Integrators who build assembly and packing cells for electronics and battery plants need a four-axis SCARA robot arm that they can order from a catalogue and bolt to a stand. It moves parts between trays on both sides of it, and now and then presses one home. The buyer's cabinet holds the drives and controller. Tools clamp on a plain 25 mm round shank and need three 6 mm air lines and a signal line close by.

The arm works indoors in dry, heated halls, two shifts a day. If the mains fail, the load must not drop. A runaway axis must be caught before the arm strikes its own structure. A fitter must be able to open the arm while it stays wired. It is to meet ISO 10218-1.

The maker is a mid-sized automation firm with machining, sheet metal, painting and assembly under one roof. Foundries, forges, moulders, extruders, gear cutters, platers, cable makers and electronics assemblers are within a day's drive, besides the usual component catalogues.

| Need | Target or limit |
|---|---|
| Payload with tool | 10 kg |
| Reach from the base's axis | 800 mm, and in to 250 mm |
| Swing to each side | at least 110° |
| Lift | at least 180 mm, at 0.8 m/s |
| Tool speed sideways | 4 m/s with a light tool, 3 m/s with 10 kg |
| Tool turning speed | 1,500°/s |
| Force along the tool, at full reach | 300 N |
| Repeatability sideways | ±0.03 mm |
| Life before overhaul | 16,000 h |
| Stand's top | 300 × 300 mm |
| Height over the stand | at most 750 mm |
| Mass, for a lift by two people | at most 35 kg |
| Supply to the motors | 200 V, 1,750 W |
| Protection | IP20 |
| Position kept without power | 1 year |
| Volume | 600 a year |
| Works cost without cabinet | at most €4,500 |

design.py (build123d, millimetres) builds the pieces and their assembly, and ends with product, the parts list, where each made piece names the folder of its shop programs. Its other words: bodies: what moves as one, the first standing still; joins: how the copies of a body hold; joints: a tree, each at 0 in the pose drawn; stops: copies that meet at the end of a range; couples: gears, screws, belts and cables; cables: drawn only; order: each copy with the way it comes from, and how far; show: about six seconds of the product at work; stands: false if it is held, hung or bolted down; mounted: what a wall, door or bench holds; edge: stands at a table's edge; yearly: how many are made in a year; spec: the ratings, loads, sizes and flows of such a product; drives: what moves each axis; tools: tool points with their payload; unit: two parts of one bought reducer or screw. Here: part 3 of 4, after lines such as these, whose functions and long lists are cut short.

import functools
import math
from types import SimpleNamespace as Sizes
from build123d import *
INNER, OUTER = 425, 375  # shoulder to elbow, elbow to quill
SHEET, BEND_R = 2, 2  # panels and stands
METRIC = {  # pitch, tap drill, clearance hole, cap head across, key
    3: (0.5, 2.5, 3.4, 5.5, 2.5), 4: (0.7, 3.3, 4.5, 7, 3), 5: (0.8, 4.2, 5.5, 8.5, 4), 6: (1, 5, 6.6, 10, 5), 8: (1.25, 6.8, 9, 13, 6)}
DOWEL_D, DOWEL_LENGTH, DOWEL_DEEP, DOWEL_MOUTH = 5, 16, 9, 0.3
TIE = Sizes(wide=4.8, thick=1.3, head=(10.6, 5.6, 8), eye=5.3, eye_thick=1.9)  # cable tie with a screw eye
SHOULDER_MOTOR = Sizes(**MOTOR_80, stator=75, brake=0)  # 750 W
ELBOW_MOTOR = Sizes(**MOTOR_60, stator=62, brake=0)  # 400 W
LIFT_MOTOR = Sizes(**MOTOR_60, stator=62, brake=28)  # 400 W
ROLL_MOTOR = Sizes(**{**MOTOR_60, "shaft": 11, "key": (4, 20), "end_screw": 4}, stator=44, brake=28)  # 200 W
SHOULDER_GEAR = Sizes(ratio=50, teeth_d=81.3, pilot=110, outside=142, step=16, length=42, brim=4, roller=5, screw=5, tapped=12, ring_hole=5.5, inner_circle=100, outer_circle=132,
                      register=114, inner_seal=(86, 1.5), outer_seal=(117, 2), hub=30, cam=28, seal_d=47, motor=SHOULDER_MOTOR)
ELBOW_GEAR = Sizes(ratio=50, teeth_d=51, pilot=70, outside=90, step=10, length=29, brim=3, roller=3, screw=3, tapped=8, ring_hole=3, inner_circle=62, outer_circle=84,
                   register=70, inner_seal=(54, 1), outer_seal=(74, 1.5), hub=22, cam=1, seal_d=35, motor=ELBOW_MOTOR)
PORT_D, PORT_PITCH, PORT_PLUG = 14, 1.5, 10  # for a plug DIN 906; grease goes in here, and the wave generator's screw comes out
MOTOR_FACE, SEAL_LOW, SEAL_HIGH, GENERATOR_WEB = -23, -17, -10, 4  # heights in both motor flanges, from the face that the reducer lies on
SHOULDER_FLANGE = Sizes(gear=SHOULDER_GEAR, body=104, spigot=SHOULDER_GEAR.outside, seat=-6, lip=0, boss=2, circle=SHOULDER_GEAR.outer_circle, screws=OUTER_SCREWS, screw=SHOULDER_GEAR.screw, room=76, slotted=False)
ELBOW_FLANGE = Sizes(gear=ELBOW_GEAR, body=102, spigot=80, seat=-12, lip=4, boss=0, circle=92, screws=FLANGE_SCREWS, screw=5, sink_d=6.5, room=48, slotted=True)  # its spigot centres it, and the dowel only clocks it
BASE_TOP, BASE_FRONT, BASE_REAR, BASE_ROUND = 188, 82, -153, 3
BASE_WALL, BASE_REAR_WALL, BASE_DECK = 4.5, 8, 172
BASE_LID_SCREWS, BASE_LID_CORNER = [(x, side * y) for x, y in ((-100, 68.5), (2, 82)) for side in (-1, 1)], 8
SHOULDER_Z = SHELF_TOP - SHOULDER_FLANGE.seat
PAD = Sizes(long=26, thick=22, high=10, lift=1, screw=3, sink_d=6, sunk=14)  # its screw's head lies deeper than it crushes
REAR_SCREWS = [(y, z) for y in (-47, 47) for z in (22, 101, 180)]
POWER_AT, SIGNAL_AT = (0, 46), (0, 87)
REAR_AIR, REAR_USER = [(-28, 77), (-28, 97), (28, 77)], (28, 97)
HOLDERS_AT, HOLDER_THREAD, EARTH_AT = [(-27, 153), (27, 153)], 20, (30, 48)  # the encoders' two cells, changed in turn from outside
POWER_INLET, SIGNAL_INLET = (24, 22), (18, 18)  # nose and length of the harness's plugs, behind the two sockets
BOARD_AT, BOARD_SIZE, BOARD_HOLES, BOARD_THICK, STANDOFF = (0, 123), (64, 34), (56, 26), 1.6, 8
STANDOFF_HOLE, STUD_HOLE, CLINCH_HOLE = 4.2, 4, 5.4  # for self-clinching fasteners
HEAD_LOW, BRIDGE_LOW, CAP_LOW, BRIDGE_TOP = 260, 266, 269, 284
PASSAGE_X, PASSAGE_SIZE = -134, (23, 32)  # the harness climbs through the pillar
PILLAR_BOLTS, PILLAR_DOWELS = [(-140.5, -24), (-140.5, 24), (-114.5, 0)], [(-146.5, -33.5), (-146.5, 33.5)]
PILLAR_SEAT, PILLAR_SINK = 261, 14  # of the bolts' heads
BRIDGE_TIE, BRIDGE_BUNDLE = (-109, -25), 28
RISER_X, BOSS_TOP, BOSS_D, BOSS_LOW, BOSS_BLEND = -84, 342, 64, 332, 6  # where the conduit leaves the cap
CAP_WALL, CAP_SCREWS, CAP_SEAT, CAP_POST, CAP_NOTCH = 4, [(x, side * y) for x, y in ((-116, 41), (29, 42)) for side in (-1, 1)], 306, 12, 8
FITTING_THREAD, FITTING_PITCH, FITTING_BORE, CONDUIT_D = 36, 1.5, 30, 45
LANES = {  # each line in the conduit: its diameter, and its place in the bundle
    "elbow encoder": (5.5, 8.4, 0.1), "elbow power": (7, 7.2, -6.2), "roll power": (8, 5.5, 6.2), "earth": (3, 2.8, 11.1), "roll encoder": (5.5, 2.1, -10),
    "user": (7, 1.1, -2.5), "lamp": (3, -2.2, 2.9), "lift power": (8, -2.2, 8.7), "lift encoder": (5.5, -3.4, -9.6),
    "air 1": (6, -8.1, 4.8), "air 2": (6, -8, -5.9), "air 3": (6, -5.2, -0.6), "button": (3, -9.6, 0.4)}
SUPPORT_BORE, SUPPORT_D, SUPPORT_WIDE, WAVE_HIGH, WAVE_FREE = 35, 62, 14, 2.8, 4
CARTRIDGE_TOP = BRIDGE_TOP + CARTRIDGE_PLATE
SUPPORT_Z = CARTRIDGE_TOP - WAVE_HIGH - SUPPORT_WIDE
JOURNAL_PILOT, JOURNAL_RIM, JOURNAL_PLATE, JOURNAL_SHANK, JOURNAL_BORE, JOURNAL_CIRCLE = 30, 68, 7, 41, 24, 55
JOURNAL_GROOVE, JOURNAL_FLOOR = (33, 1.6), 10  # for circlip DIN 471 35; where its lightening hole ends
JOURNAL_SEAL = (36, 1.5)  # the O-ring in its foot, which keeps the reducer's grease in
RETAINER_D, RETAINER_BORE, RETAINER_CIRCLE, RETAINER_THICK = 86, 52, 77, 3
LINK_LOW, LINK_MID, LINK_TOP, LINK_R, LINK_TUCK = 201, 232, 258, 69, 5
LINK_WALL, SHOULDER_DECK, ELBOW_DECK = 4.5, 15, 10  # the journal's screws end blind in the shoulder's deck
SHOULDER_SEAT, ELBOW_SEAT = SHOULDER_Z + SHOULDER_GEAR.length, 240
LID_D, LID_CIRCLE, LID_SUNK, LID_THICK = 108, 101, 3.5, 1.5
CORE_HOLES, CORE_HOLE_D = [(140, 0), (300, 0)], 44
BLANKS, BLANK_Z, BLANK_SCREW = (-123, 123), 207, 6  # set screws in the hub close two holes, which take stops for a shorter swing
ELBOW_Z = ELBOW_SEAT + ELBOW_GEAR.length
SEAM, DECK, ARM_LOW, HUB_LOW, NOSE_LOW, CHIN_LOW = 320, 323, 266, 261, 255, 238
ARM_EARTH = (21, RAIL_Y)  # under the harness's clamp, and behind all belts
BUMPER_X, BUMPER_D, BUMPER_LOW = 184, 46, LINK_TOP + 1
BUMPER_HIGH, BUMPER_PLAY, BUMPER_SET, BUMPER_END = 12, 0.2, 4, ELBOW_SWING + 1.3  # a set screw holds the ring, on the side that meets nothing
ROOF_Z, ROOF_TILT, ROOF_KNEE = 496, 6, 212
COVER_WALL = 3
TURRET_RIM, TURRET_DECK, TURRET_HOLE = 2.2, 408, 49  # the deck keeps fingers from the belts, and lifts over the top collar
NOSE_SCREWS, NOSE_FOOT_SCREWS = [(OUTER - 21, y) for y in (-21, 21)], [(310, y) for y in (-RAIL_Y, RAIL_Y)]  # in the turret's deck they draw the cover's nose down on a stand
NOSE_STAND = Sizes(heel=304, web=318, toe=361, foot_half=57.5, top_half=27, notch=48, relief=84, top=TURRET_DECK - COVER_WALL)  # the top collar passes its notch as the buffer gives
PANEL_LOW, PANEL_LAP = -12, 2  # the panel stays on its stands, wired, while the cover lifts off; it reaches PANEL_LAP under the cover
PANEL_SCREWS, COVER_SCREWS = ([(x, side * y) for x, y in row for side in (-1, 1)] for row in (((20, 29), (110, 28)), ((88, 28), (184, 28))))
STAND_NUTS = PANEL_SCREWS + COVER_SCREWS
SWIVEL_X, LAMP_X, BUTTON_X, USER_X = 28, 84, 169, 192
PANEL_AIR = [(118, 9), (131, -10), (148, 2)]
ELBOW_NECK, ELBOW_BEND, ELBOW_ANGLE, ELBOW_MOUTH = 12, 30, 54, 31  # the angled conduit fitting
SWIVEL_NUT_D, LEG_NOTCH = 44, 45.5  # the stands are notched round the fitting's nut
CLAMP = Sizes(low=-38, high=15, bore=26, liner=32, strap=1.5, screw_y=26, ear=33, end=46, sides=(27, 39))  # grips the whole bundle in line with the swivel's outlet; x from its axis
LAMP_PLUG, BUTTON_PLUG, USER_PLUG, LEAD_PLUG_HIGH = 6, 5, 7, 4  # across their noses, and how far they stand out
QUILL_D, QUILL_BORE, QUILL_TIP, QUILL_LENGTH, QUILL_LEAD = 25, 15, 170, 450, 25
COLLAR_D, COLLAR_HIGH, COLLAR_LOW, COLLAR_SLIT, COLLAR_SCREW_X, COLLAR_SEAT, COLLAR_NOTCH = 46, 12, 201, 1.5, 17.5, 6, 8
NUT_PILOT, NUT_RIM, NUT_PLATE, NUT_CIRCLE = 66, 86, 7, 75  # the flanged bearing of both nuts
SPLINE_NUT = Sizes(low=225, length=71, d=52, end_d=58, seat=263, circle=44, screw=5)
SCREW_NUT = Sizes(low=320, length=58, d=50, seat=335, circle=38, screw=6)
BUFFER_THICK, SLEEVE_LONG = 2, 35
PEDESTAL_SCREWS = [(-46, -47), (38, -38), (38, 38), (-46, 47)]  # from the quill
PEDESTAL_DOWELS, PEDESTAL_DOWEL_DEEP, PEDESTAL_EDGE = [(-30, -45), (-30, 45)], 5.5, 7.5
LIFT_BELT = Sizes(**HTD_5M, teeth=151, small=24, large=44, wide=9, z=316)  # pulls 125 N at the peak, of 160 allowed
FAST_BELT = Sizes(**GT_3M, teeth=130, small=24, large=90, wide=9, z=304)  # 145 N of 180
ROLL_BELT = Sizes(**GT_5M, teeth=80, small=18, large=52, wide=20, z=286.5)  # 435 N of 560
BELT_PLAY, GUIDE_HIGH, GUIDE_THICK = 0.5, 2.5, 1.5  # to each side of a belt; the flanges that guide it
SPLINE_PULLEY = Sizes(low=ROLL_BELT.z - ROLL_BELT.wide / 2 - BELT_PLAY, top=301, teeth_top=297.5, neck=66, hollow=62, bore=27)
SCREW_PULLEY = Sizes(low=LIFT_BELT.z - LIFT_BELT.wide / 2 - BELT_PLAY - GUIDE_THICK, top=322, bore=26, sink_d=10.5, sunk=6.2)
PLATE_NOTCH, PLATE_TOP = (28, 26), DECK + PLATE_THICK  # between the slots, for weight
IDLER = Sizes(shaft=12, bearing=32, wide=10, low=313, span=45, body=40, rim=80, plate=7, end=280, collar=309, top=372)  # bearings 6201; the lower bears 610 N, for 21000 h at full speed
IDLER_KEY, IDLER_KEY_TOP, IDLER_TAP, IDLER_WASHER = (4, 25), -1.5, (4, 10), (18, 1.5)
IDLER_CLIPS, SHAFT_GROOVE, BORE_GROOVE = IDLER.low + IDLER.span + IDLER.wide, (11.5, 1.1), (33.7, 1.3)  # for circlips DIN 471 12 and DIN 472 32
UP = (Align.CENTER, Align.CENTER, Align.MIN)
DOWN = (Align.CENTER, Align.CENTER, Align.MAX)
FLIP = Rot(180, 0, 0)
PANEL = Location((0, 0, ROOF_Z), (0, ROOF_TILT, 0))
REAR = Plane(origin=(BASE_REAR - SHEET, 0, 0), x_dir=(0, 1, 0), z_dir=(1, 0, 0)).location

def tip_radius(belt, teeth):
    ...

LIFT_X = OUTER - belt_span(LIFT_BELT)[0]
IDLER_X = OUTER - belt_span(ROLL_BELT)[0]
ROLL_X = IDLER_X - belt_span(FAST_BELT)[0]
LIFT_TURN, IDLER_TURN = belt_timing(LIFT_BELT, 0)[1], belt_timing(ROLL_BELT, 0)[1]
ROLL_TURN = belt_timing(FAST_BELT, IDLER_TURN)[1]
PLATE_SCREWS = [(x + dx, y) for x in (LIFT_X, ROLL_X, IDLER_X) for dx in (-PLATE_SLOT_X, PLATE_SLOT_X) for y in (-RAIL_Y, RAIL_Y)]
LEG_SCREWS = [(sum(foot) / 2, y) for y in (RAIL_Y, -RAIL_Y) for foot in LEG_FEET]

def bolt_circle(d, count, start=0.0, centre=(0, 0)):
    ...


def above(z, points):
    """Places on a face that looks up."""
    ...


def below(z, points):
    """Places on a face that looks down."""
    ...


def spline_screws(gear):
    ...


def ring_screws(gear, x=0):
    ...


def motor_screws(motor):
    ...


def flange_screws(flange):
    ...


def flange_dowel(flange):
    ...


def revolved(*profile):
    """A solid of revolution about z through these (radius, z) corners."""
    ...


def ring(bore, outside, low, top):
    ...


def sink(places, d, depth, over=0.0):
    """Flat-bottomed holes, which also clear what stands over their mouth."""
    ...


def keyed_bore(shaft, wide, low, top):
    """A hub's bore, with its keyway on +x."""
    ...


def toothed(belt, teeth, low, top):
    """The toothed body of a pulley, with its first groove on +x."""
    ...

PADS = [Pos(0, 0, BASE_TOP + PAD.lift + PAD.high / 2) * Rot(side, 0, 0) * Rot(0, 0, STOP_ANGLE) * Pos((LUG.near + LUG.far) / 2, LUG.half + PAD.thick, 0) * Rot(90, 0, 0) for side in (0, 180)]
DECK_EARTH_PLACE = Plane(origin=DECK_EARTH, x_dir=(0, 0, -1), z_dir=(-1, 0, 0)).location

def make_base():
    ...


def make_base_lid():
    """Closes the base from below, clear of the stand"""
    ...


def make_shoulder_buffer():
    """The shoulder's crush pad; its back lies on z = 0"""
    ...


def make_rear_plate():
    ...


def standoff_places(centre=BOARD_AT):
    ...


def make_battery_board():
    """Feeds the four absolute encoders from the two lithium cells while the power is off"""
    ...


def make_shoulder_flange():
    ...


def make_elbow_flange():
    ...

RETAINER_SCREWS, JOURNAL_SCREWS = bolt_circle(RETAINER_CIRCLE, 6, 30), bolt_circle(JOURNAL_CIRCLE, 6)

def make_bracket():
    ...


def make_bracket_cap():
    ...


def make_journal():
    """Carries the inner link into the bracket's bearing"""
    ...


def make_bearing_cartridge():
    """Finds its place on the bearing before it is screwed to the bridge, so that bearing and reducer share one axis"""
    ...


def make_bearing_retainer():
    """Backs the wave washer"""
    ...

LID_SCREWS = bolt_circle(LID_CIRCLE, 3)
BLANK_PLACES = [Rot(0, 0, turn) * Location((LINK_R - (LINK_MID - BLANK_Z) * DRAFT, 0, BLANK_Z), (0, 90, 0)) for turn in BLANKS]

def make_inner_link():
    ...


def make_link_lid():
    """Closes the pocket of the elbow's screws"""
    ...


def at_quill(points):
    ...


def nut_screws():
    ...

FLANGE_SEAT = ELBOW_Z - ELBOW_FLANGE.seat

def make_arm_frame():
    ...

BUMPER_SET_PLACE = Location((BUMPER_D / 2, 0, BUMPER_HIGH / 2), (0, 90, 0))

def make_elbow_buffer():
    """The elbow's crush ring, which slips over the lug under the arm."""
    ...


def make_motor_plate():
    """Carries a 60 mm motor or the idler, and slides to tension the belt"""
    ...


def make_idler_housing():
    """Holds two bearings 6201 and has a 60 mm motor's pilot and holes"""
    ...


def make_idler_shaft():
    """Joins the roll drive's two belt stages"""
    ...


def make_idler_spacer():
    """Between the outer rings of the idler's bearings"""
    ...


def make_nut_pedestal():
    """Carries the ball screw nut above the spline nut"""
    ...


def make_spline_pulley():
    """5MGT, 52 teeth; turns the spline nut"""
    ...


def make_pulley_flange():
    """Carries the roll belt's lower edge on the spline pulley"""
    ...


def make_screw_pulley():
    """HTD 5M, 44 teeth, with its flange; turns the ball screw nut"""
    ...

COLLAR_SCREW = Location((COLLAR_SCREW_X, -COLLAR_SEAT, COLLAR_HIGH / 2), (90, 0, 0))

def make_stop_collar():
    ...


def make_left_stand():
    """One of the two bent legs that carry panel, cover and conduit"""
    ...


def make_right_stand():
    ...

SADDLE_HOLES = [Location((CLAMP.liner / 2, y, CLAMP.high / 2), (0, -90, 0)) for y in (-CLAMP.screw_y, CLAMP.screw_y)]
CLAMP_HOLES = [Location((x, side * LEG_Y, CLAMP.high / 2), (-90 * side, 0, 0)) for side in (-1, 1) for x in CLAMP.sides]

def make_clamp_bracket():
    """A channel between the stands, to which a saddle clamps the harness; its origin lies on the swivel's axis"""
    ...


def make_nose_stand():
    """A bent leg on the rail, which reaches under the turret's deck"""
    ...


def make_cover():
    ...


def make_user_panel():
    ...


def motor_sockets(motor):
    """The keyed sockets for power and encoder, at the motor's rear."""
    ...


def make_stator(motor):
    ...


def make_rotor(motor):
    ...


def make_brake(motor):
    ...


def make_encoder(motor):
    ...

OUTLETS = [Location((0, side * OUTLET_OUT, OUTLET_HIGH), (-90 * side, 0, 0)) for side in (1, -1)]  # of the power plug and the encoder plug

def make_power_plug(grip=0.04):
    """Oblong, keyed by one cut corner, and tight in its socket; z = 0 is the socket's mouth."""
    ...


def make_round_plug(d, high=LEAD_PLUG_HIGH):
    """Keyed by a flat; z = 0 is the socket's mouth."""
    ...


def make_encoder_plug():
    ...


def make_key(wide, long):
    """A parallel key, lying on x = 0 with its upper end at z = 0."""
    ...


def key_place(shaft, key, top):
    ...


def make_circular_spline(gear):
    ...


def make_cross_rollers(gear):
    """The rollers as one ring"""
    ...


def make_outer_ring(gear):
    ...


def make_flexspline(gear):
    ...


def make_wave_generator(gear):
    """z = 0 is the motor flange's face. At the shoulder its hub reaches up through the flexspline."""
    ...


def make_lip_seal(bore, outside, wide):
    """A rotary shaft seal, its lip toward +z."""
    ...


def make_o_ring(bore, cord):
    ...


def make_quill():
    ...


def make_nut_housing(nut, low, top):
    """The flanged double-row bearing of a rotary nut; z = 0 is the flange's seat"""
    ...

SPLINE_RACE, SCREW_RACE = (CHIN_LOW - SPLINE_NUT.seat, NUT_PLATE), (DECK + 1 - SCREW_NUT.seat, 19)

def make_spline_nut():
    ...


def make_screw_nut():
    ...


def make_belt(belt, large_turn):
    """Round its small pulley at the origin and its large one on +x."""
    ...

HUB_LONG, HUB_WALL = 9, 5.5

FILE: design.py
def make_small_pulley(belt, shaft, key, hub):
    """Flanged, centred on z = 0; hub is 1 or -1 for the side of a hub with a set screw over the key, or 0 for a recess below, which takes an end washer."""
    r, half = tip_radius(belt, belt.small), belt.wide / 2 + BELT_PLAY
    with BuildPart() as pulley:
        add(toothed(belt, belt.small, -half, half))
        with Locations((0, 0, half + 0.5), (0, 0, -half - 0.5)):
            Cylinder(r + GUIDE_HIGH, 1)
        if hub:
            with Locations((0, 0, hub * (half + 1 + HUB_LONG / 2))):
                Cylinder(shaft / 2 + HUB_WALL + 1, HUB_LONG)
            sink([set_screw_place(belt, shaft, key, hub)], 4, 5, over=2)
        else:
            sink(below(IDLER.end - 1 - belt.z, [(0, 0)]), IDLER_WASHER[0] + 1, 0, over=5)
        keyed_bore(shaft, key, -30, 30)
    return pulley.part


def set_screw_place(belt, shaft, key, hub):
    return Location((shaft / 2 + 0.4 * key + 5, 0, hub * (belt.wide / 2 + 1.5 + HUB_LONG / 2)), (0, 90, 0))


def make_idler_pulley():
    """The large wheel of the first roll stage, centred on z = 0, with a flange below."""
    r, half = tip_radius(FAST_BELT, FAST_BELT.large), FAST_BELT.wide / 2 + BELT_PLAY
    with BuildPart() as pulley:
        add(toothed(FAST_BELT, FAST_BELT.large, -half, half))
        with Locations((0, 0, -half)):
            Cylinder(r + GUIDE_HIGH, 1, align=DOWN)
        add(ring(26, 2 * r - 9, 2, half), mode=Mode.SUBTRACT)
        add(ring(26, 2 * r - 9, -half - 1, -2), mode=Mode.SUBTRACT)
        keyed_bore(IDLER.shaft, IDLER_KEY[0], -half - 1, half)
    return pulley.part


# ---------------------------------------------------------------- bought: bearings and fasteners
def make_bearing_ring(bore, outside, wide, outer):
    """The inner ring, or the outer one with its balls and seals."""
    r = bore / 2 + 0.32 * (outside - bore) / 2 + 0.02 * outer
    track = [(r, 0), (r, 0.3 * wide), (r - 0.1 * wide, wide / 2), (r, 0.7 * wide), (r, wide)]
    if not outer:
        return revolved((bore / 2 + 0.3, 0), *track, (bore / 2 + 0.3, wide), (bore / 2, wide - 0.3), (bore / 2, 0.3))
    lip, o = outside / 2 - 0.2 * (outside - bore) / 2 - 1, outside / 2
    return revolved((r, 0.4), *track[1:-1], (r, wide - 0.4), (lip, wide - 0.4), (lip, wide), (o - 0.3, wide), (o, wide - 0.3), (o, 0.3), (o - 0.3, 0), (lip, 0), (lip, 0.4))


def make_wave_washer():
    """Squeezed from WAVE_FREE; its crests reach 0.2 into the retainer."""
    rise = (WAVE_HIGH + 0.2 - 0.7) / 2
    wave = lambda r: Edge.make_spline([(r * math.cos(a), r * math.sin(a), rise + rise * math.cos(3 * a)) for a in (math.radians(10 * k) for k in range(36))], periodic=True)
    with BuildPart() as washer:
        extrude(Face.make_surface_from_curves(wave(52.3 / 2), wave(61.6 / 2)), amount=0.7, dir=(0, 0, 1))
    return washer.part


def make_circlip(bore, outside, thick):
    with BuildPart() as clip:
        add(ring(bore, outside, 0, thick))
        Box(outside, bore / 7, 3 * thick, align=(Align.MIN, Align.CENTER, Align.CENTER), mode=Mode.SUBTRACT)
    return clip.part


def key_socket(top, across, depth):
    with BuildSketch(Plane.XY.offset(top)) as hexagon:
        RegularPolygon(across / 2, 6, major_radius=False)
    extrude(hexagon.sketch, amount=-depth, mode=Mode.SUBTRACT)


def shank(d, length):
    return [(0, -length), (0.39 * d, -length), (d / 2, 0.12 * d - length), (d / 2, 0)]


@functools.cache
def make_cap_screw(d, length):
    r = METRIC[d][3] / 2
    with BuildPart() as screw:
        add(revolved(*shank(d, length), (r, 0), (r, 0.9 * d), (0.9 * r, d), (0, d)))
        key_socket(d, METRIC[d][4], 0.55 * d)
    return screw.part


@functools.cache
def make_button_screw(d, length):
    with BuildPart() as screw:
        add(revolved(*shank(d, length), (0.95 * d, 0), (0.95 * d, 0.08 * d), (0.82 * d, 0.28 * d), (0.6 * d, 0.45 * d), (0.39 * d, 0.55 * d), (0, 0.55 * d)))
        key_socket(0.55 * d, METRIC[d][4] - 0.5, 0.33 * d)
    return screw.part


@functools.cache
def make_set_screw(d, length):
    with BuildPart() as screw:
        add(revolved(*shank(d, length), (0, 0)))
        key_socket(0, d / 2, d / 2)
    return screw.part


@functools.cache
def make_nut(d, across, high):
    with BuildPart() as nut:
        with BuildSketch():
            RegularPolygon(across / 2, 6, major_radius=False)
            Circle(d / 2, mode=Mode.SUBTRACT)
        extrude(amount=high)
    return nut.part


def make_port_plug():
    """Its taper thread is plain, at the mean diameter"""
    with BuildPart() as plug:
        add(revolved(*shank(PORT_D, PORT_PLUG), (0, 0)))
        key_socket(0, PORT_D / 2, PORT_PLUG / 2)
    return plug.part


def make_ring_nut(d, outside, high):
    with BuildPart() as nut:
        add(ring(d, outside, 0, high))
        with PolarLocations(outside / 2, 4):
            Box(3, 5, high, align=UP, mode=Mode.SUBTRACT)
    return nut.part


def make_dowel():
    r = DOWEL_D / 2 + 0.004
    return revolved((0, 0), (r - 0.5, 0), (r, 0.5), (r, DOWEL_LENGTH - 0.5), (r - 0.5, DOWEL_LENGTH), (0, DOWEL_LENGTH))


def make_clinch_nut():
    return revolved((2, -0.9), (2.7, -0.9), (2.7, 0), (3.95, 0), (3.95, 2), (2, 2))


def make_saddle():
    """Its ears lie on the clamp bracket, and it squeezes its liner on the harness"""
    r, t = CLAMP.liner / 2, CLAMP.strap
    with BuildPart() as saddle:
        with BuildSketch():
            with Locations((r, 0)):
                Rectangle(t, 2 * CLAMP.ear, align=(Align.MAX, Align.CENTER))
            for radius, mode in ((r + t, Mode.ADD), (r, Mode.SUBTRACT)):
                Circle(radius, mode=mode)
                Rectangle(r + t, 2 * radius, align=(Align.MIN, Align.CENTER), mode=mode)
            with Locations((r, 0)):
                Rectangle(r, 2 * CLAMP.ear, align=(Align.MIN, Align.CENTER), mode=Mode.SUBTRACT)
        extrude(amount=CLAMP.high)
        sink(SADDLE_HOLES, METRIC[4][2], 0, over=t)
    return saddle.part


def make_saddle_liner():
    """Slit, with flared mouths, and drawn as squeezed"""
    bore, r = CLAMP.bore / 2, CLAMP.liner / 2
    with BuildPart() as liner:
        add(revolved((bore + 1, 0), (r, 0), (r, CLAMP.high), (bore + 1, CLAMP.high), (bore, CLAMP.high - 2), (bore, 2)))
        with Locations(Rot(0, 0, 45)):
            Box(CLAMP.liner, 0.5, CLAMP.high, align=(Align.MIN, Align.CENTER, Align.MIN), mode=Mode.SUBTRACT)
    return liner.part


def tie_loop(bundle):
    """The middle of a cable tie's loop, from its screw."""
    return TIE.eye + TIE.head[1] + bundle / 2, (TIE.head[2] + TIE.thick + bundle) / 2


@functools.cache
def make_cable_tie(bundle):
    """Its screw eye lies on z = 0, and the bundle runs along x"""
    with BuildPart() as tie:
        Cylinder(TIE.eye, TIE.eye_thick, align=UP)
        Box(1.4 * TIE.eye, TIE.eye, TIE.eye_thick, align=(Align.CENTER, Align.MIN, Align.MIN))
        sink(above(TIE.eye_thick, [(0, 0)]), TIE.eye, TIE.eye_thick)
        with Locations((0, TIE.eye, 0)):
            Box(*TIE.head, align=(Align.CENTER, Align.MIN, Align.MIN))
        with BuildSketch(Plane.YZ) as strap:
            with Locations(tie_loop(bundle)):
                for r, mode in ((bundle / 2 + TIE.thick, Mode.ADD), (bundle / 2, Mode.SUBTRACT)):
                    Circle(r, mode=mode)
                    Rectangle(r, r, align=(Align.MAX, Align.MAX), mode=mode)
        extrude(strap.sketch, amount=TIE.wide / 2, both=True)
    return tie.part


def make_core_plug():
    r, barb = CORE_HOLE_D / 2 - 0.1, LINK_WALL + 0.9  # past the thickest cast wall
    return revolved((0, -0.8), (r + 2, -0.8), (r + 2, 0), (r, 0), (r, barb), (r + 0.6, barb), (r + 0.6, barb + 0.5), (r - 0.4, barb + 3), (r - 1.2, barb + 3), (r - 1.2, 0.4), (0, 0.4))


# ---------------------------------------------------------------- bought: conduit fittings and panel parts; z = 0 is the panel's outer face
def make_riser_seat():
    bore, thread = FITTING_BORE / 2, FITTING_THREAD / 2
    return revolved((bore, -9), (thread, -9), (thread, 0), (29, 0), (29, 3), (26, 7), (20.1, 7), (20.1, 5.1), (21.1, 5.1), (21.1, 1.9), (bore, 1.9))


def make_riser_sleeve():
    """Turns in its seat as the shoulder swings the conduit round."""
    bore, hose = FITTING_BORE / 2, CONDUIT_D / 2 + 0.5
    with BuildPart() as sleeve:
        add(revolved((bore, 2), (21, 2), (21, 5), (20, 5), (20, 7.1), (26, 7.1), (26, 26), (25, 28), (hose, 28), (hose, 12), (bore, 9)))
        with Locations(*above(8, bolt_circle(50, 16))):
            Cylinder(1.8, 17, align=UP)
    return sleeve.part


def make_swivel_seat():
    bore, thread = FITTING_BORE / 2, FITTING_THREAD / 2
    return revolved((bore, -9), (thread, -9), (thread, 0), (25, 0), (25, ELBOW_NECK - 1), (24, ELBOW_NECK), (20.1, ELBOW_NECK), (20.1, 8.1), (21.1, 8.1), (21.1, 3.9), (bore, 3.9))


MOUTH = Pos(-ELBOW_BEND, 0, ELBOW_NECK) * Rot(0, -ELBOW_ANGLE, 0) * Pos(ELBOW_BEND, 0, 0)


def make_swivel_elbow():
    bore, hose = FITTING_BORE / 2, CONDUIT_D / 2 + 0.5
    with BuildPart() as elbow:
        add(revolved((bore, 4), (21, 4), (21, 8), (20, 8), (20, ELBOW_NECK + 0.1), (bore, ELBOW_NECK + 0.1)))
        with BuildSketch(Plane.XY.offset(ELBOW_NECK + 0.1)):
            Circle(23)
            Circle(bore, mode=Mode.SUBTRACT)
        revolve(axis=Axis((-ELBOW_BEND, 0, ELBOW_NECK + 0.1), (0, -1, 0)), revolution_arc=ELBOW_ANGLE)
        with Locations(Pos(0, 0, 0.1) * MOUTH):
            add(revolved((bore, 0), (27, 0), (27, 3.5), (24, 3.5), (24, 6), (27, 6), (27, 10), (25.5, 10), (25.5, ELBOW_MOUTH - 1), (24.5, ELBOW_MOUTH), (hose, ELBOW_MOUTH), (hose, 12), (bore, 8)))
    return elbow.part


LAMP_DEEP, BUTTON_DEEP, USER_DEEP, SOCKET_DEEP = 11, 10, 9, 18  # behind the panel's face


def tail(deep):
    """The place of a plug in the back of a panel part."""
    return Pos(0, 0, -deep) * FLIP


def make_socket(thread, d, high, deep, plug=None):
    """A round panel socket, with a keyed mouth."""
    with BuildPart() as socket:
        add(revolved((0, -deep), (thread / 2 - 1.5, -deep), (thread / 2 - 1.5, -8), (thread / 2, -8), (thread / 2, 0), (d / 2, 0), (d / 2, 0.7 * high), (0.44 * d, high), (0.3 * d, high), (0.3 * d, 0.5 * high), (0, 0.5 * high)))
        with Locations((0.3 * d, 0, 0.5 * high)):
            Box(d / 10, d / 12, 0.4 * high, align=UP)
        if plug:
            add(tail(deep) * make_round_plug(plug), mode=Mode.SUBTRACT)
    return socket.part


def make_lamp_body():
    with BuildPart() as lamp:
        add(revolved((0, -LAMP_DEEP), (6, -LAMP_DEEP), (6, -9), (8, -9), (8, 0), (11, 0), (11, 12), (0, 12)))
        add(tail(LAMP_DEEP) * make_round_plug(LAMP_PLUG), mode=Mode.SUBTRACT)
    return lamp.part


def make_lamp_lens():
    with BuildPart() as lens:
        with Locations((0, 0, 12)):
            Cylinder(10.5, 5, align=UP)
        with Locations((0, 0, 17)):
            Sphere(10.5, arc_size1=0, align=UP)
    return lens.part


def make_button():
    with BuildPart() as button:
        add(revolved((0, -BUTTON_DEEP), (4.5, -BUTTON_DEEP), (4.5, -8), (6, -8), (6, 0), (7.5, 0), (7.5, 3), (6.5, 4), (4.5, 4), (4.5, 7), (0, 7.5)))
        add(tail(BUTTON_DEEP) * make_round_plug(BUTTON_PLUG), mode=Mode.SUBTRACT)
    return button.part


AIR_PORT = -SHEET - 10


def make_air_fitting(elbow):
    """A bulkhead push-in fitting for 6 mm tube; it goes in from behind, and the elbow's port looks along -x."""
    with BuildPart() as fitting:
        add(revolved((0, AIR_PORT - 5), (5.5, AIR_PORT - 5), (5.5, -SHEET), (6, -SHEET), (6, 10), (4.5, 10), (4.5, 12), (5.8, 12), (5.8, 13.5), (0, 13.5)))
        with BuildSketch(Plane.XY.offset(-SHEET)):
            RegularPolygon(7, 6, major_radius=False)
        extrude(amount=-4)
        if elbow:
            with Locations(Location((0, 0, AIR_PORT), (0, -90, 0))):
                Cylinder(4.8, 10, align=UP)
                Cylinder(3.05, 10, align=UP, mode=Mode.SUBTRACT)
        sink(above(13.5, [(0, 0)]), 6.2, 13.5 - AIR_PORT + (3.5 if elbow else 5))
    return fitting.part


CELL_D, CELL_LONG, CELL_SUNK, HOLDER_DEEP, HOLDER_RIM, HOLDER_MOUTH = 14.5, 50.5, 4, 56, 4, 17  # size AA, IEC 60086


def make_cell_holder():
    """A closed tube, from which the cell slides out of the base"""
    r, mouth, bore, floor = HOLDER_THREAD / 2, HOLDER_MOUTH / 2, CELL_D / 2 + 0.25, -CELL_SUNK - CELL_LONG
    return revolved((0, -HOLDER_DEEP), (r - 1, -HOLDER_DEEP), (r - 1, -9), (r, -9), (r, 0), (r + 2, 0), (r + 2, HOLDER_RIM), (mouth, HOLDER_RIM), (mouth, -CELL_SUNK), (bore, -CELL_SUNK), (bore, floor), (0, floor))


def make_holder_cap():
    """Screws in with a coin, and bears on the cell's pole"""
    r, top = HOLDER_MOUTH / 2, HOLDER_RIM + 3
    with BuildPart() as cap:
        add(revolved((0, -CELL_SUNK), (3, -CELL_SUNK), (3, -1), (r, -1), (r, HOLDER_RIM), (r + 2.5, HOLDER_RIM), (r + 2.5, top - 1), (r + 1.5, top), (0, top)))
        with Locations((0, 0, top)):
            Box(14, 2, 2, align=DOWN, mode=Mode.SUBTRACT)
    return cap.part


def make_cell():
    r = CELL_D / 2
    return revolved((0, 0), (r, 0), (r, CELL_LONG - 1), (2.2, CELL_LONG - 1), (2.2, CELL_LONG), (0, CELL_LONG))


def make_ring_terminal():
    """For M4; its barrel points along +x."""
    with BuildPart() as terminal:
        Cylinder(4, 0.8, align=UP)
        Box(9, 3.5, 0.8, align=(Align.MIN, Align.CENTER, Align.MIN))
        with Locations(Location((6, 0, 2.05), (0, 90, 0))):
            Cylinder(2, 5, align=UP)
        Hole(2.15)
    return terminal.part


# ---------------------------------------------------------------- places
SHOULDER, ARM, ELBOW = Pos(0, 0, SHOULDER_Z), Pos(INNER, 0, 0), Pos(INNER, 0, ELBOW_Z) * FLIP
SHOULDER_SPLINE = Pos(0, 0, SHOULDER_SEAT) * FLIP
QUILL = ARM * Pos(OUTER, 0, 0)
HALF_TURN = Rot(0, 0, 180)
SHOULDER_SHAFT, ELBOW_SHAFT = SHOULDER * Pos(0, 0, MOTOR_FACE), ELBOW * Pos(0, 0, MOTOR_FACE)
LIFT_AXIS, ROLL_AXIS, IDLER_AXIS = (ARM * Pos(x, 0, 0) * Rot(0, 0, turn) for x, turn in ((LIFT_X, LIFT_TURN), (ROLL_X, ROLL_TURN), (IDLER_X, IDLER_TURN)))
LIFT_SHAFT, ROLL_SHAFT = (axis * Pos(0, 0, PLATE_TOP) * FLIP for axis in (LIFT_AXIS, ROLL_AXIS))
SHOULDER_BODY, ELBOW_BODY = SHOULDER_SHAFT * HALF_TURN, ELBOW_SHAFT * HALF_TURN
LIFT_BODY, ROLL_BODY = (ARM * Pos(x, 0, PLATE_TOP) * FLIP for x in (LIFT_X, ROLL_X))
MOTORS = [(SHOULDER_BODY, SHOULDER_MOTOR), (ELBOW_BODY, ELBOW_MOTOR), (LIFT_BODY, LIFT_MOTOR), (ROLL_BODY, ROLL_MOTOR)]
USER = ARM * PANEL * Pos(0, 0, PANEL_LOW + SHEET)  # the user panel's face
SWIVEL, RISER = USER * Pos(SWIVEL_X, 0, 0), Pos(RISER_X, 0, BOSS_TOP)
REAR_FACE = [REAR * p for p in below(0, [POWER_AT, SIGNAL_AT, REAR_USER, *REAR_AIR])]
HOLDERS = [REAR * p for p in below(0, HOLDERS_AT)]
PANEL_FACE = [USER * p for p in above(0, [(LAMP_X, 0), (BUTTON_X, 0), (USER_X, 0), *PANEL_AIR])]
BASE_EARTH, ARM_EARTH_PLACE = REAR * Pos(*EARTH_AT, SHEET) * Rot(0, 0, -90), ARM * Pos(*ARM_EARTH, DECK) * HALF_TURN
COLLARS = [QUILL * Pos(0, 0, z) * Rot(0, 0, -125) for z in (COLLAR_LOW, QUILL_TIP + QUILL_LENGTH - COLLAR_HIGH)]
TIE_PLACE, CLAMP_PLACE = Pos(*BRIDGE_TIE, BRIDGE_TOP), ARM * PANEL * Pos(SWIVEL_X, 0, CLAMP.low)
BEHIND = Pos(0, 0, -SHEET) * FLIP  # the far side of a panel


def placed(frame, places, piece):
    return [frame * place * piece for place in places]


def o_ring_place(size, z, side):
    """In a groove at z that opens toward side."""
    return Pos(0, 0, z - side * 0.28 * size[1])


if __name__ == "__main__":
    cap_screw, button_screw, dowel, here = make_cap_screw, make_button_screw, make_dowel(), Location()
    g1, g2, m1, m2, m3, m4 = SHOULDER_GEAR, ELBOW_GEAR, SHOULDER_MOTOR, ELBOW_MOTOR, LIFT_MOTOR, ROLL_MOTOR
    link_deck, idler_seats = SHOULDER_SEAT + SHOULDER_DECK, [Pos(0, 0, IDLER.low), Pos(0, 0, IDLER.low + IDLER.span)]
    lift_pulley, roll_pulley = LIFT_AXIS * Pos(0, 0, LIFT_BELT.z), ROLL_AXIS * Pos(0, 0, FAST_BELT.z)
    base_dowels = above(BASE_TOP - DOWEL_LENGTH / 2, PILLAR_DOWELS) + above(SHOULDER_Z - 1 - DOWEL_LENGTH, flange_dowel(SHOULDER_FLANGE))
    arm_dowels = above(DECK - PEDESTAL_DOWEL_DEEP, at_quill(PEDESTAL_DOWELS)) + above(FLANGE_SEAT - DOWEL_LENGTH / 2, flange_dowel(ELBOW_FLANGE))
    idler_washer, stop_boss = IDLER_AXIS * Pos(0, 0, IDLER.end - 1 - IDLER_WASHER[1]), ARM * Pos(BUMPER_X, 0, BUMPER_LOW) * FLIP
    clinch_nuts = [ARM * PANEL * p for p in below(PANEL_LOW - SHEET, STAND_NUTS)] + [CLAMP_PLACE * hole * BEHIND for hole in CLAMP_HOLES + SADDLE_HOLES] + [ARM * p for p in below(NOSE_STAND.top - SHEET, NOSE_SCREWS)]
    assembly = Compound(children=[
        here * make_base(),  # Base-1
        Pos(0, 0, LID_SUNK - LID_THICK) * make_base_lid(),  # Base lid-1
        REAR * make_rear_plate(),  # Rear plate-1
        *placed(REAR, below(0, REAR_SCREWS), button_screw(4, 10)),  # Rear plate screw
        REAR_FACE[0] * make_socket(32, 42, 32, SOCKET_DEEP, POWER_INLET[0]),  # Power socket-1
        REAR_FACE[0] * tail(SOCKET_DEEP) * make_round_plug(*POWER_INLET),  # Harness power plug-1
        REAR_FACE[0] * BEHIND * make_nut(32, 36, 4),  # Power socket nut-1
        REAR_FACE[1] * make_socket(25, 30, 15, SOCKET_DEEP, SIGNAL_INLET[0]),  # Signal socket-1
        REAR_FACE[1] * tail(SOCKET_DEEP) * make_round_plug(*SIGNAL_INLET),  # Harness signal plug-1
        REAR_FACE[1] * BEHIND * make_nut(25, 30, 3.5),  # Signal socket nut-1
        *placed(here, [REAR_FACE[2], PANEL_FACE[2]], make_socket(12, 17, 6, USER_DEEP, USER_PLUG)),  # User socket
        *placed(here, [REAR_FACE[2] * tail(USER_DEEP), PANEL_FACE[2] * tail(USER_DEEP)], make_round_plug(USER_PLUG)),  # User plug
        *placed(here, REAR_FACE[3:], make_air_fitting(False)),  # Air union
        *placed(here, [REAR_FACE[2] * BEHIND, *REAR_FACE[3:], PANEL_FACE[1] * BEHIND, PANEL_FACE[2] * BEHIND, *PANEL_FACE[3:]], make_nut(12, 15, 2.5)),  # Panel nut
        *placed(REAR, above(0, standoff_places()), ring(3, STANDOFF_HOLE, 0, STANDOFF)),  # Standoff

        REAR * Pos(*BOARD_AT, STANDOFF) * make_battery_board(),  # Battery board-1
        *placed(REAR, above(STANDOFF + BOARD_THICK, standoff_places()), button_screw(3, 8)),  # Board screw
        *placed(here, HOLDERS, make_cell_holder()),  # Cell holder
        *placed(here, [holder * BEHIND for holder in HOLDERS], make_nut(HOLDER_THREAD, 24, 3)),  # Holder nut
        *placed(here, HOLDERS, make_holder_cap()),  # Holder cap
        *placed(here, [holder * Pos(0, 0, -CELL_SUNK - CELL_LONG) for holder in HOLDERS], make_cell()),  # Lithium cell
        REAR * Pos(*EARTH_AT, 0) * revolved((0, 0), (2, 0), (2, 10), (0, 10)),  # Earth stud-1
        *placed(here, [BASE_EARTH, ARM_EARTH_PLACE, DECK_EARTH_PLACE], make_ring_terminal()),  # Earth terminal
        BASE_EARTH * Pos(0, 0, 0.8) * make_nut(4, 7, 3.2),  # Earth nut-1
        *placed(here, PADS, make_shoulder_buffer()),  # Shoulder buffer
        *placed(here, [pad * Pos(0, 0, PAD.thick - PAD.sunk) for pad in PADS], cap_screw(PAD.screw, 16)),  # Shoulder buffer screw

        SHOULDER * make_shoulder_flange(),  # Shoulder flange-1
        SHOULDER * Pos(0, 0, SEAL_LOW) * make_lip_seal(g1.hub, g1.seal_d + 0.1, SEAL_HIGH - SEAL_LOW),  # Shoulder shaft seal-1
        SHOULDER_SPLINE * make_circular_spline(g1),  # Shoulder circular spline-1
        SHOULDER_SPLINE * make_cross_rollers(g1),  # Shoulder cross rollers-1
        SHOULDER_SPLINE * make_outer_ring(g1),  # Shoulder bearing ring-1
        SHOULDER_SPLINE * Pos(0, 0, g1.step) * make_lip_seal(g1.pilot - 0.8, g1.pilot + 7.1, 3.5),  # Shoulder bearing seal-1
        SHOULDER_SPLINE * make_flexspline(g1),  # Shoulder flexspline-1
        SHOULDER * make_wave_generator(g1),  # Shoulder wave generator-1
        SHOULDER_SPLINE * o_ring_place(g1.inner_seal, 0, -1) * make_o_ring(*g1.inner_seal),  # Shoulder inner O-ring-1
        SHOULDER_SPLINE * o_ring_place(g1.outer_seal, g1.length, 1) * make_o_ring(*g1.outer_seal),  # Shoulder outer O-ring-1
        *placed(here, above(link_deck, spline_screws(g1)), cap_screw(g1.screw, 25)),  # Shoulder spline screw
        *placed(here, above(SHOULDER_SEAT - g1.step, ring_screws(g1)), cap_screw(g1.screw, 45)),  # Shoulder ring screw
        SHOULDER_BODY * make_stator(m1),  # Shoulder stator-1
        SHOULDER_BODY * make_encoder(m1),  # Shoulder encoder-1
        SHOULDER_SHAFT * make_rotor(m1),  # Shoulder rotor-1
        SHOULDER_SHAFT * key_place(m1.shaft, m1.key, m1.reach - 1.5) * make_key(*m1.key),  # Shoulder key-1
        SHOULDER_SHAFT * Pos(0, 0, m1.reach + GENERATOR_WEB) * cap_screw(6, 16),  # Shoulder generator screw-1
        *placed(SHOULDER_BODY, below(-m1.ear, motor_screws(m1)), cap_screw(6, 20)),  # Shoulder motor screw

        here * make_inner_link(),  # Inner link-1
        *placed(here, above(LINK_LOW, CORE_HOLES), make_core_plug()),  # Core plug
        *placed(here, [place * Pos(0, 0, -0.3) for place in BLANK_PLACES], make_set_screw(BLANK_SCREW, 6)),  # Blanking screw
        Pos(INNER, 0, LINK_LOW + LID_SUNK - LID_THICK) * make_link_lid(),  # Link lid-1
        *placed(here, [ARM * p for p in below(LINK_LOW + LID_SUNK - LID_THICK, LID_SCREWS)] + below(LID_SUNK - LID_THICK, BASE_LID_SCREWS), button_screw(3, 8)),  # Lid screw
        Pos(0, 0, link_deck) * make_journal(),  # Journal-1
        *placed(here, above(link_deck + JOURNAL_PLATE, JOURNAL_SCREWS), cap_screw(5, 14)),  # Journal screw
        Pos(0, 0, link_deck) * o_ring_place(JOURNAL_SEAL, 0, -1) * make_o_ring(*JOURNAL_SEAL),  # Journal O-ring-1
        *placed(here, above(link_deck + PORT_PLUG - 3.5, [(0, 0)]) + below(ELBOW_SEAT - ELBOW_DECK, [(INNER, 0)]), make_port_plug()),  # Port plug
        here * make_bracket(),  # Bracket-1
        *placed(here, above(PILLAR_SEAT, PILLAR_BOLTS), cap_screw(8, 90)),  # Bracket bolt
        *placed(here, base_dowels + [ARM * p for p in arm_dowels], dowel),  # Dowel
        Pos(0, 0, BRIDGE_TOP) * make_bearing_cartridge(),  # Bearing cartridge-1
        Pos(0, 0, SUPPORT_Z) * make_bearing_ring(SUPPORT_BORE, SUPPORT_D, SUPPORT_WIDE, False),  # Support bearing inner-1
        Pos(0, 0, SUPPORT_Z) * make_bearing_ring(SUPPORT_BORE, SUPPORT_D - 0.01, SUPPORT_WIDE, True),  # Support bearing outer-1
        Pos(0, 0, SUPPORT_Z + SUPPORT_WIDE) * make_circlip(JOURNAL_GROOVE[0], 41, 1.5),  # Journal circlip-1
        Pos(0, 0, SUPPORT_Z + SUPPORT_WIDE) * make_wave_washer(),  # Wave washer-1
        Pos(0, 0, CARTRIDGE_TOP) * make_bearing_retainer(),  # Bearing retainer-1
        *placed(here, above(CARTRIDGE_TOP + RETAINER_THICK, RETAINER_SCREWS), cap_screw(4, 16)),  # Retainer screw
        TIE_PLACE * make_cable_tie(BRIDGE_BUNDLE),  # Bridge tie-1
        TIE_PLACE * Pos(0, 0, TIE.eye_thick) * button_screw(4, 8),  # Tie screw-1
        here * make_bracket_cap(),  # Bracket cap-1
        *placed(here, above(CAP_SEAT, CAP_SCREWS), cap_screw(4, 30)),  # Cap screw
        RISER * make_riser_seat(),  # Riser seat-1
        RISER * make_riser_sleeve(),  # Riser sleeve-1

        ARM * make_arm_frame(),  # Arm frame-1
        stop_boss * make_elbow_buffer(),  # Elbow buffer-1
        stop_boss * BUMPER_SET_PLACE * make_set_screw(BUMPER_SET, 8),  # Buffer set screw-1
        ELBOW * make_elbow_flange(),  # Elbow flange-1
        *placed(ELBOW, below(MOTOR_FACE, flange_screws(ELBOW_FLANGE)), cap_screw(5, 20)),  # Elbow flange screw
        ELBOW * Pos(0, 0, SEAL_LOW) * make_lip_seal(g2.hub, g2.seal_d + 0.1, SEAL_HIGH - SEAL_LOW),  # Elbow shaft seal-1
        ELBOW * make_circular_spline(g2),  # Elbow circular spline-1
        ELBOW * make_cross_rollers(g2),  # Elbow cross rollers-1
        ELBOW * make_outer_ring(g2),  # Elbow bearing ring-1
        ELBOW * Pos(0, 0, g2.step) * make_lip_seal(g2.pilot - 0.8, g2.pilot + 7.1, 3.5),  # Elbow bearing seal-1
        ELBOW * make_flexspline(g2),  # Elbow flexspline-1
        ELBOW * make_wave_generator(g2),  # Elbow wave generator-1
        ELBOW * o_ring_place(g2.inner_seal, 0, -1) * make_o_ring(*g2.inner_seal),  # Elbow inner O-ring-1
        ELBOW * o_ring_place(g2.outer_seal, g2.length, 1) * make_o_ring(*g2.outer_seal),  # Elbow outer O-ring-1
        *placed(ELBOW, below(SEAL_HIGH, spline_screws(g2)), cap_screw(3, 16)),  # Elbow spline screw
        *placed(ELBOW, above(g2.length + ELBOW_DECK, ring_screws(g2)), cap_screw(3, 20)),  # Elbow ring screw
        ELBOW_BODY * make_stator(m2),  # Elbow stator-1
        ELBOW_BODY * make_encoder(m2),  # Elbow encoder-1
        ELBOW_SHAFT * make_rotor(m2),  # Elbow rotor-1
        *placed(here, [shaft * key_place(m2.shaft, m2.key, m2.reach - 1.5) for shaft in (ELBOW_SHAFT, LIFT_SHAFT)], make_key(*m2.key)),  # Motor key
        ELBOW_SHAFT * Pos(0, 0, m2.reach + GENERATOR_WEB) * cap_screw(5, 14),  # Elbow generator screw-1
        *placed(ELBOW_BODY, below(-m2.ear, motor_screws(m2)), cap_screw(5, 16)),  # Elbow motor screw

        *placed(ARM, above(DECK, [(x, 0) for x in (LIFT_X, ROLL_X, IDLER_X)]), make_motor_plate()),  # Motor plate
        *placed(ARM, above(PLATE_TOP, PLATE_SCREWS), ring(4.3, 9, 0, 0.8)),  # Plate washer
        *placed(ARM, above(PLATE_TOP + 0.8, PLATE_SCREWS), cap_screw(4, 12)),  # Plate screw
        *placed(here, [body * p for body in (LIFT_BODY, ROLL_BODY) for p in below(-m3.ear, motor_screws(m3))], cap_screw(5, 12)),  # Wrist motor screw
        LIFT_BODY * make_stator(m3),  # Lift stator-1
        LIFT_BODY * make_brake(m3),  # Lift brake-1
        LIFT_BODY * make_encoder(m3),  # Lift encoder-1
        LIFT_SHAFT * make_rotor(m3),  # Lift rotor-1
        lift_pulley * make_small_pulley(LIFT_BELT, m3.shaft, m3.key[0], -1),  # Lift motor pulley-1
        ROLL_BODY * make_stator(m4),  # Roll stator-1
        ROLL_BODY * make_brake(m4),  # Roll brake-1
        ROLL_BODY * make_encoder(m4),  # Roll encoder-1
        ROLL_SHAFT * make_rotor(m4),  # Roll rotor-1
        ROLL_SHAFT * key_place(m4.shaft, m4.key, m4.reach - 1.5) * make_key(*m4.key),  # Roll key-1
        roll_pulley * make_small_pulley(FAST_BELT, m4.shaft, m4.key[0], 1),  # Roll motor pulley-1
        *placed(here, [lift_pulley * set_screw_place(LIFT_BELT, m3.shaft, m3.key[0], -1), roll_pulley * set_screw_place(FAST_BELT, m4.shaft, m4.key[0], 1)], make_set_screw(4, 5)),  # Pulley set screw
        *placed(here, [body * motor_sockets(m)[0] for body, m in MOTORS], make_power_plug()),  # Power plug
        *placed(here, [body * motor_sockets(m)[1] for body, m in MOTORS], make_encoder_plug()),  # Encoder plug
        ARM * Pos(IDLER_X, 0, PLATE_TOP) * make_idler_housing(),  # Idler housing-1
        *placed(ARM * Pos(IDLER_X, 0, 0), above(PLATE_TOP + IDLER.plate, motor_screws(m3)), cap_screw(5, 12)),  # Idler housing screw
        IDLER_AXIS * Pos(0, 0, IDLER.collar) * make_idler_shaft(),  # Idler shaft-1
        *placed(IDLER_AXIS, idler_seats, make_bearing_ring(IDLER.shaft, IDLER.bearing, IDLER.wide, False)),  # Idler bearing inner
        *placed(IDLER_AXIS, idler_seats, make_bearing_ring(IDLER.shaft, IDLER.bearing - 0.01, IDLER.wide, True)),  # Idler bearing outer
        IDLER_AXIS * Pos(0, 0, IDLER.low + IDLER.wide) * make_idler_spacer(),  # Idler spacer-1
        IDLER_AXIS * Pos(0, 0, IDLER_CLIPS) * make_circlip(SHAFT_GROOVE[0], 15.5, 1),  # Idler shaft circlip-1
        IDLER_AXIS * Pos(0, 0, IDLER_CLIPS) * make_circlip(27.9, BORE_GROOVE[0], 1.2),  # Idler bore circlip-1
        IDLER_AXIS * key_place(IDLER.shaft, IDLER_KEY, IDLER.collar + IDLER_KEY_TOP) * make_key(*IDLER_KEY),  # Idler key-1
        IDLER_AXIS * Pos(0, 0, FAST_BELT.z) * make_idler_pulley(),  # Idler large pulley-1
        IDLER_AXIS * Pos(0, 0, ROLL_BELT.z) * make_small_pulley(ROLL_BELT, IDLER.shaft, IDLER_KEY[0], 0),  # Idler small pulley-1
        idler_washer * ring(4.3, IDLER_WASHER[0], 0, IDLER_WASHER[1]),  # Idler washer-1
        idler_washer * FLIP * button_screw(4, 10),  # Idler end screw-1
        ARM * Pos(LIFT_X, 0, LIFT_BELT.z) * make_belt(LIFT_BELT, 0),  # Lift belt-1
        ARM * Pos(ROLL_X, 0, FAST_BELT.z) * make_belt(FAST_BELT, IDLER_TURN),  # Roll first belt-1
        ARM * Pos(IDLER_X, 0, ROLL_BELT.z) * make_belt(ROLL_BELT, 0),  # Roll second belt-1

        QUILL * Pos(0, 0, SPLINE_NUT.seat) * make_nut_housing(SPLINE_NUT, *SPLINE_RACE),  # Spline nut bearing-1
        QUILL * Pos(0, 0, SPLINE_NUT.seat) * make_spline_nut(),  # Spline nut-1
        QUILL * Pos(0, 0, SPLINE_NUT.low + SPLINE_NUT.length) * make_spline_pulley(),  # Spline pulley-1
        QUILL * Pos(0, 0, SPLINE_PULLEY.low) * make_pulley_flange(),  # Pulley flange-1
        *placed(QUILL, above(SPLINE_PULLEY.top, bolt_circle(SPLINE_NUT.circle, 6)), cap_screw(5, 12)),  # Spline pulley screw
        QUILL * Pos(0, 0, DECK) * make_nut_pedestal(),  # Nut pedestal-1
        *placed(QUILL, above(SCREW_NUT.seat, PEDESTAL_SCREWS), cap_screw(5, 20)),  # Pedestal screw
        QUILL * Pos(0, 0, SCREW_NUT.seat) * make_nut_housing(SCREW_NUT, *SCREW_RACE),  # Screw nut bearing-1
        QUILL * Pos(0, 0, SCREW_NUT.seat) * make_screw_nut(),  # Screw nut-1
        *placed(QUILL, above(SPLINE_NUT.seat + NUT_PLATE, nut_screws()), button_screw(5, 16)),  # Spline flange screw
        *placed(QUILL, above(SCREW_NUT.seat + NUT_PLATE, nut_screws()), cap_screw(5, 16)),  # Nut flange screw
        QUILL * Pos(0, 0, SCREW_NUT.low) * make_screw_pulley(),  # Screw pulley-1
        *placed(QUILL, below(SCREW_PULLEY.low + SCREW_PULLEY.sunk, bolt_circle(SCREW_NUT.circle, 6)), cap_screw(6, 12)),  # Screw pulley screw
        QUILL * Pos(0, 0, QUILL_TIP) * make_quill(),  # Quill-1
        *placed(here, COLLARS, make_stop_collar()),  # Stop collar
        *placed(here, [collar * COLLAR_SCREW for collar in COLLARS], cap_screw(4, 16)),  # Collar screw
        QUILL * Pos(0, 0, COLLAR_LOW + COLLAR_HIGH) * ring(QUILL_D - 0.8, COLLAR_D - 3, 0, BUFFER_THICK),  # Lower buffer-1
        QUILL * Pos(0, 0, SCREW_NUT.low + SCREW_NUT.length) * ring(QUILL_D + 2, 40, 0, SLEEVE_LONG),  # Upper buffer-1

        ARM * make_left_stand(),  # Left stand-1
        ARM * make_right_stand(),  # Right stand-1
        *placed(ARM, above(DECK + SHEET, LEG_SCREWS), cap_screw(5, 10)),  # Stand screw
        CLAMP_PLACE * make_clamp_bracket(),  # Clamp bracket-1
        *placed(CLAMP_PLACE, [hole * Pos(0, 0, SHEET) for hole in CLAMP_HOLES] + [hole * Pos(0, 0, CLAMP.strap) for hole in SADDLE_HOLES], button_screw(4, 8)),  # Clamp screw
        CLAMP_PLACE * make_saddle(),  # Saddle-1
        CLAMP_PLACE * make_saddle_liner(),  # Saddle liner-1
        ARM * make_nose_stand(),  # Nose stand-1
        *placed(ARM, above(DECK + SHEET, NOSE_FOOT_SCREWS), cap_screw(4, 10)),  # Nose stand screw
        *placed(here, clinch_nuts, make_clinch_nut()),  # Clinch nut
        *placed(here, [place * Pos(0, 0, 0.8) for place in (ARM_EARTH_PLACE, DECK_EARTH_PLACE)], cap_screw(4, 8)),  # Earth screw
        ARM * make_cover(),  # Cover-1
        ARM * PANEL * Pos(0, 0, PANEL_LOW) * make_user_panel(),  # User panel-1
        *placed(USER, above(0, PANEL_SCREWS), button_screw(4, 6)),  # Panel screw
        *placed(here, [USER * p for p in above(COVER_WALL, COVER_SCREWS)] + [ARM * p for p in above(TURRET_DECK, NOSE_SCREWS)], button_screw(4, 10)),  # Cover screw
        SWIVEL * make_swivel_seat(),  # Swivel seat-1
        SWIVEL * make_swivel_elbow(),  # Swivel elbow-1
        SWIVEL * BEHIND * make_ring_nut(FITTING_THREAD, SWIVEL_NUT_D, 5),  # Swivel nut-1
        PANEL_FACE[0] * make_lamp_body(),  # Lamp body-1
        PANEL_FACE[0] * make_lamp_lens(),  # Lamp lens-1
        PANEL_FACE[0] * BEHIND * make_nut(16, 19, 2.5),  # Lamp nut-1
        PANEL_FACE[0] * tail(LAMP_DEEP) * make_round_plug(LAMP_PLUG),  # Lamp plug-1
        PANEL_FACE[1] * make_button(),  # Brake button-1
        PANEL_FACE[1] * tail(BUTTON_DEEP) * make_round_plug(BUTTON_PLUG),  # Button plug-1
        *placed(here, PANEL_FACE[3:], make_air_fitting(True)),  # Air elbow
    ])


# ---------------------------------------------------------------- harness
LEAST_BEND = 3.2  # of the lines that lie still, in diameters
BASE_LINES = {"shoulder power": 7, "shoulder encoder": 5.5, "base earth": 3}  # these stay in the base
POWER_PINS = {"shoulder power": (5, 6), "elbow power": (-6.5, -2), "roll power": (6.5, -3), "lift power": (-3.5, 6), "earth": (0, -1), "base earth": (0, -8)}  # where each leaves its plug
SIGNAL_PINS = {"shoulder encoder": (-3, 5), "elbow encoder": (3, -4), "roll encoder": (-4, -3), "lift encoder": (4, 3), "lamp": (-7, 2), "button": (-1, -7.5)}
BASE_ROUTES = {  # each line's loop in the base: its straight lead out, the corners that its bends lie in, and its straight lead in
    "shoulder power": (13, (-17, 54, -3), 64), "shoulder encoder": (24, (-48, -52, 2), 60), "base earth": (10, (-54, -47, 112), 8),
    "elbow power": (17, (-78, -36, 95), 11), "elbow encoder": (23, (-63, 10, 108), 9), "earth": (8, (-71, 0, 93), 13), "lift power": (16, (-79, 23, 59), 17),
    "lift encoder": (20, (-81, 32, 107), 21), "roll power": (14, (-69, -11, 80), 12), "roll encoder": (36, (-96, -36, 109), 19), "air 1": (31, (-111, 63, 127), 35),
    "air 2": (45, (-105, -47, 117), 33), "air 3": (39, (-119, 32, 102), 30), "user": (41, (-75, -12, 135), 22), "lamp": (22, (-84, 12, 87), 26),
    "button": (25, (-108, -29, 107), 32)}
ARM_ROUTES = {  # likewise from the clamp on, with x from the elbow
    "elbow power": (12, (-14, -43, 388), 15), "elbow encoder": (14, (4, 30, 401), 22), "earth": (6, (14, 23, 387), 25), "lift power": (33, (83, 48, 433), 15),
    "lift encoder": (19, 27), "roll power": (36, (82, 26, 426), 33), "roll encoder": (14, (39, -22, 431), 20), "air 1": (30, (60, 28, 438), 10),
    "air 2": (27, (92, 35, 445), 19), "air 3": (37, (87, -29, 441), 15), "user": (28, (68, -38, 421), (166, -29, 433), 24), "lamp": (5, (26, 5, 433), 7),
    "button": (15, (92, -21, 458), 11)}


def spot(frame, x=0.0, y=0.0, z=0.0):
    return (frame * Pos(x, y, z)).position


def way(frame, x=0.0, y=0.0, z=0.0):
    return list(spot(frame, x, y, z) - frame.position)


def station(body, x, y, z, heading, across=0.0):
    """A point of a cable that heads so many degrees from upright toward +x, and lies across from its bundle's middle."""
    a = math.radians(heading)
    return [body, [x + across * math.cos(a), y, z - across * math.sin(a)], [math.sin(a), 0, math.cos(a)]]


def end(body, frame, z, sign, x=0.0, y=0.0):
    """Where a cable leaves (sign 1) or enters (-1) along a fitting's z."""
    return [body, list(spot(frame, x, y, z)), way(frame, z=sign)]


def conduit(across=0.0, y=0.0, sunk=0):
    mouth = spot(SWIVEL * MOUTH, z=ELBOW_MOUTH - sunk)
    arch = [("base", RISER_X, BOSS_TOP + 28 - sunk, 0), ("base", -69, 500, 17), ("link", 135, 629, 88), ("swivel", mouth.X, mouth.Z, 180 + ROOF_TILT - ELBOW_ANGLE)]
    return [station(body, x, y, z, heading, across) for body, x, z, heading in arch]

def trunk(line):
    """From the base's deck up the pillar, through the tie on the bridge and the conduit, and straight out of the swivel through the clamp."""
    _, across, y = LANES[line]
    bend, crest = spot(SWIVEL * MOUTH), BRIDGE_TOP + tie_loop(BRIDGE_BUNDLE)[1]
    pillar = [("base", PASSAGE_X, BASE_DECK, 0), ("base", PASSAGE_X, 267, 0), ("base", BRIDGE_TIE[0], crest, 72), ("base", RISER_X, 336, 0)]
    outlet = [("arm", p.X, p.Z, 180 + ROOF_TILT) for p in (spot(SWIVEL, z=ELBOW_NECK), spot(CLAMP_PLACE, z=CLAMP.high), spot(CLAMP_PLACE))]
    elbow = [("swivel", bend.X, bend.Z, 180 + ROOF_TILT - ELBOW_ANGLE), *outlet]
    return [station(b, x, y, z, h, across) for b, x, z, h in pillar] + conduit(across, y) + [station(b, x, y, z, h, across) for b, x, z, h in elbow]


def loose(d, first, route, last, frame=Location()):
    """The stations of a free length between two others. Its route is a straight lead out, corners in frame, and a straight lead in; each corner is rounded to LEAST_BEND."""
    (out, *corners, into), start, stop, radius = route, Vector(first[1]), Vector(last[1]), LEAST_BEND * d
    points, stations = [start, start + Vector(first[2]) * out, *[spot(frame, *corner) for corner in corners], stop - Vector(last[2]) * into, stop], [first]
    for before, corner, after in zip(points, points[1:], points[2:]):
        u, v = (corner - before).normalized(), (after - corner).normalized()
        half = math.acos(u.dot(v)) / 2
        reach, inward = radius * math.tan(half), (v - u).normalized() * radius * (1 / math.cos(half) - 1)
        for at, heading in ((corner - u * reach, u), (corner + inward, (u + v).normalized()), (corner + v * reach, v)):
            if min((at - Vector(stations[-1][1])).length, (at - stop).length) > 0.3:
                stations.append([first[0], list(at), list(heading)])
    return stations[1:]


def line_ends():
    """Where each line leaves its plug or fitting on the rear plate, and where it enters what it feeds."""
    power, signal, user, *air = REAR_FACE
    pins = lambda socket, deep, table: {name: end("base", socket, -deep, -1, *at) for name, at in table.items()}
    starts = {**pins(power, SOCKET_DEEP + POWER_INLET[1], POWER_PINS), **pins(signal, SOCKET_DEEP + SIGNAL_INLET[1], SIGNAL_PINS), "user": end("base", user, -USER_DEEP - LEAD_PLUG_HIGH, -1)}
    lug = lambda body, place: end(body, place * Pos(11, 0, 2.05) * Rot(0, 90, 0), 0, -1)
    stops = {"earth": lug("arm", ARM_EARTH_PLACE), "base earth": lug("base", DECK_EARTH_PLACE), "plate earth": lug("base", BASE_EARTH)}
    for joint, (motor_body, motor) in zip(("shoulder", "elbow", "lift", "roll"), MOTORS):
        for kind, socket, outlet in zip(("power", "encoder"), motor_sockets(motor), OUTLETS):
            stops[f"{joint} {kind}"] = end("base" if joint == "shoulder" else "arm", motor_body * socket * outlet, 0, -1)
    for name, place, deep in zip(("lamp", "button", "user"), PANEL_FACE, (LAMP_DEEP, BUTTON_DEEP, USER_DEEP)):
        stops[name] = end("arm", place, -deep - LEAD_PLUG_HIGH, 1)
    for name, union, elbow in zip(("air 2", "air 3", "air 1"), air, (PANEL_FACE[4], PANEL_FACE[5], PANEL_FACE[3])):
        starts[name], stops[name] = end("base", union, AIR_PORT - 5, -1), end("arm", elbow * Pos(0, 0, AIR_PORT) * Rot(0, 90, 0), -10, 1)
    return starts, stops
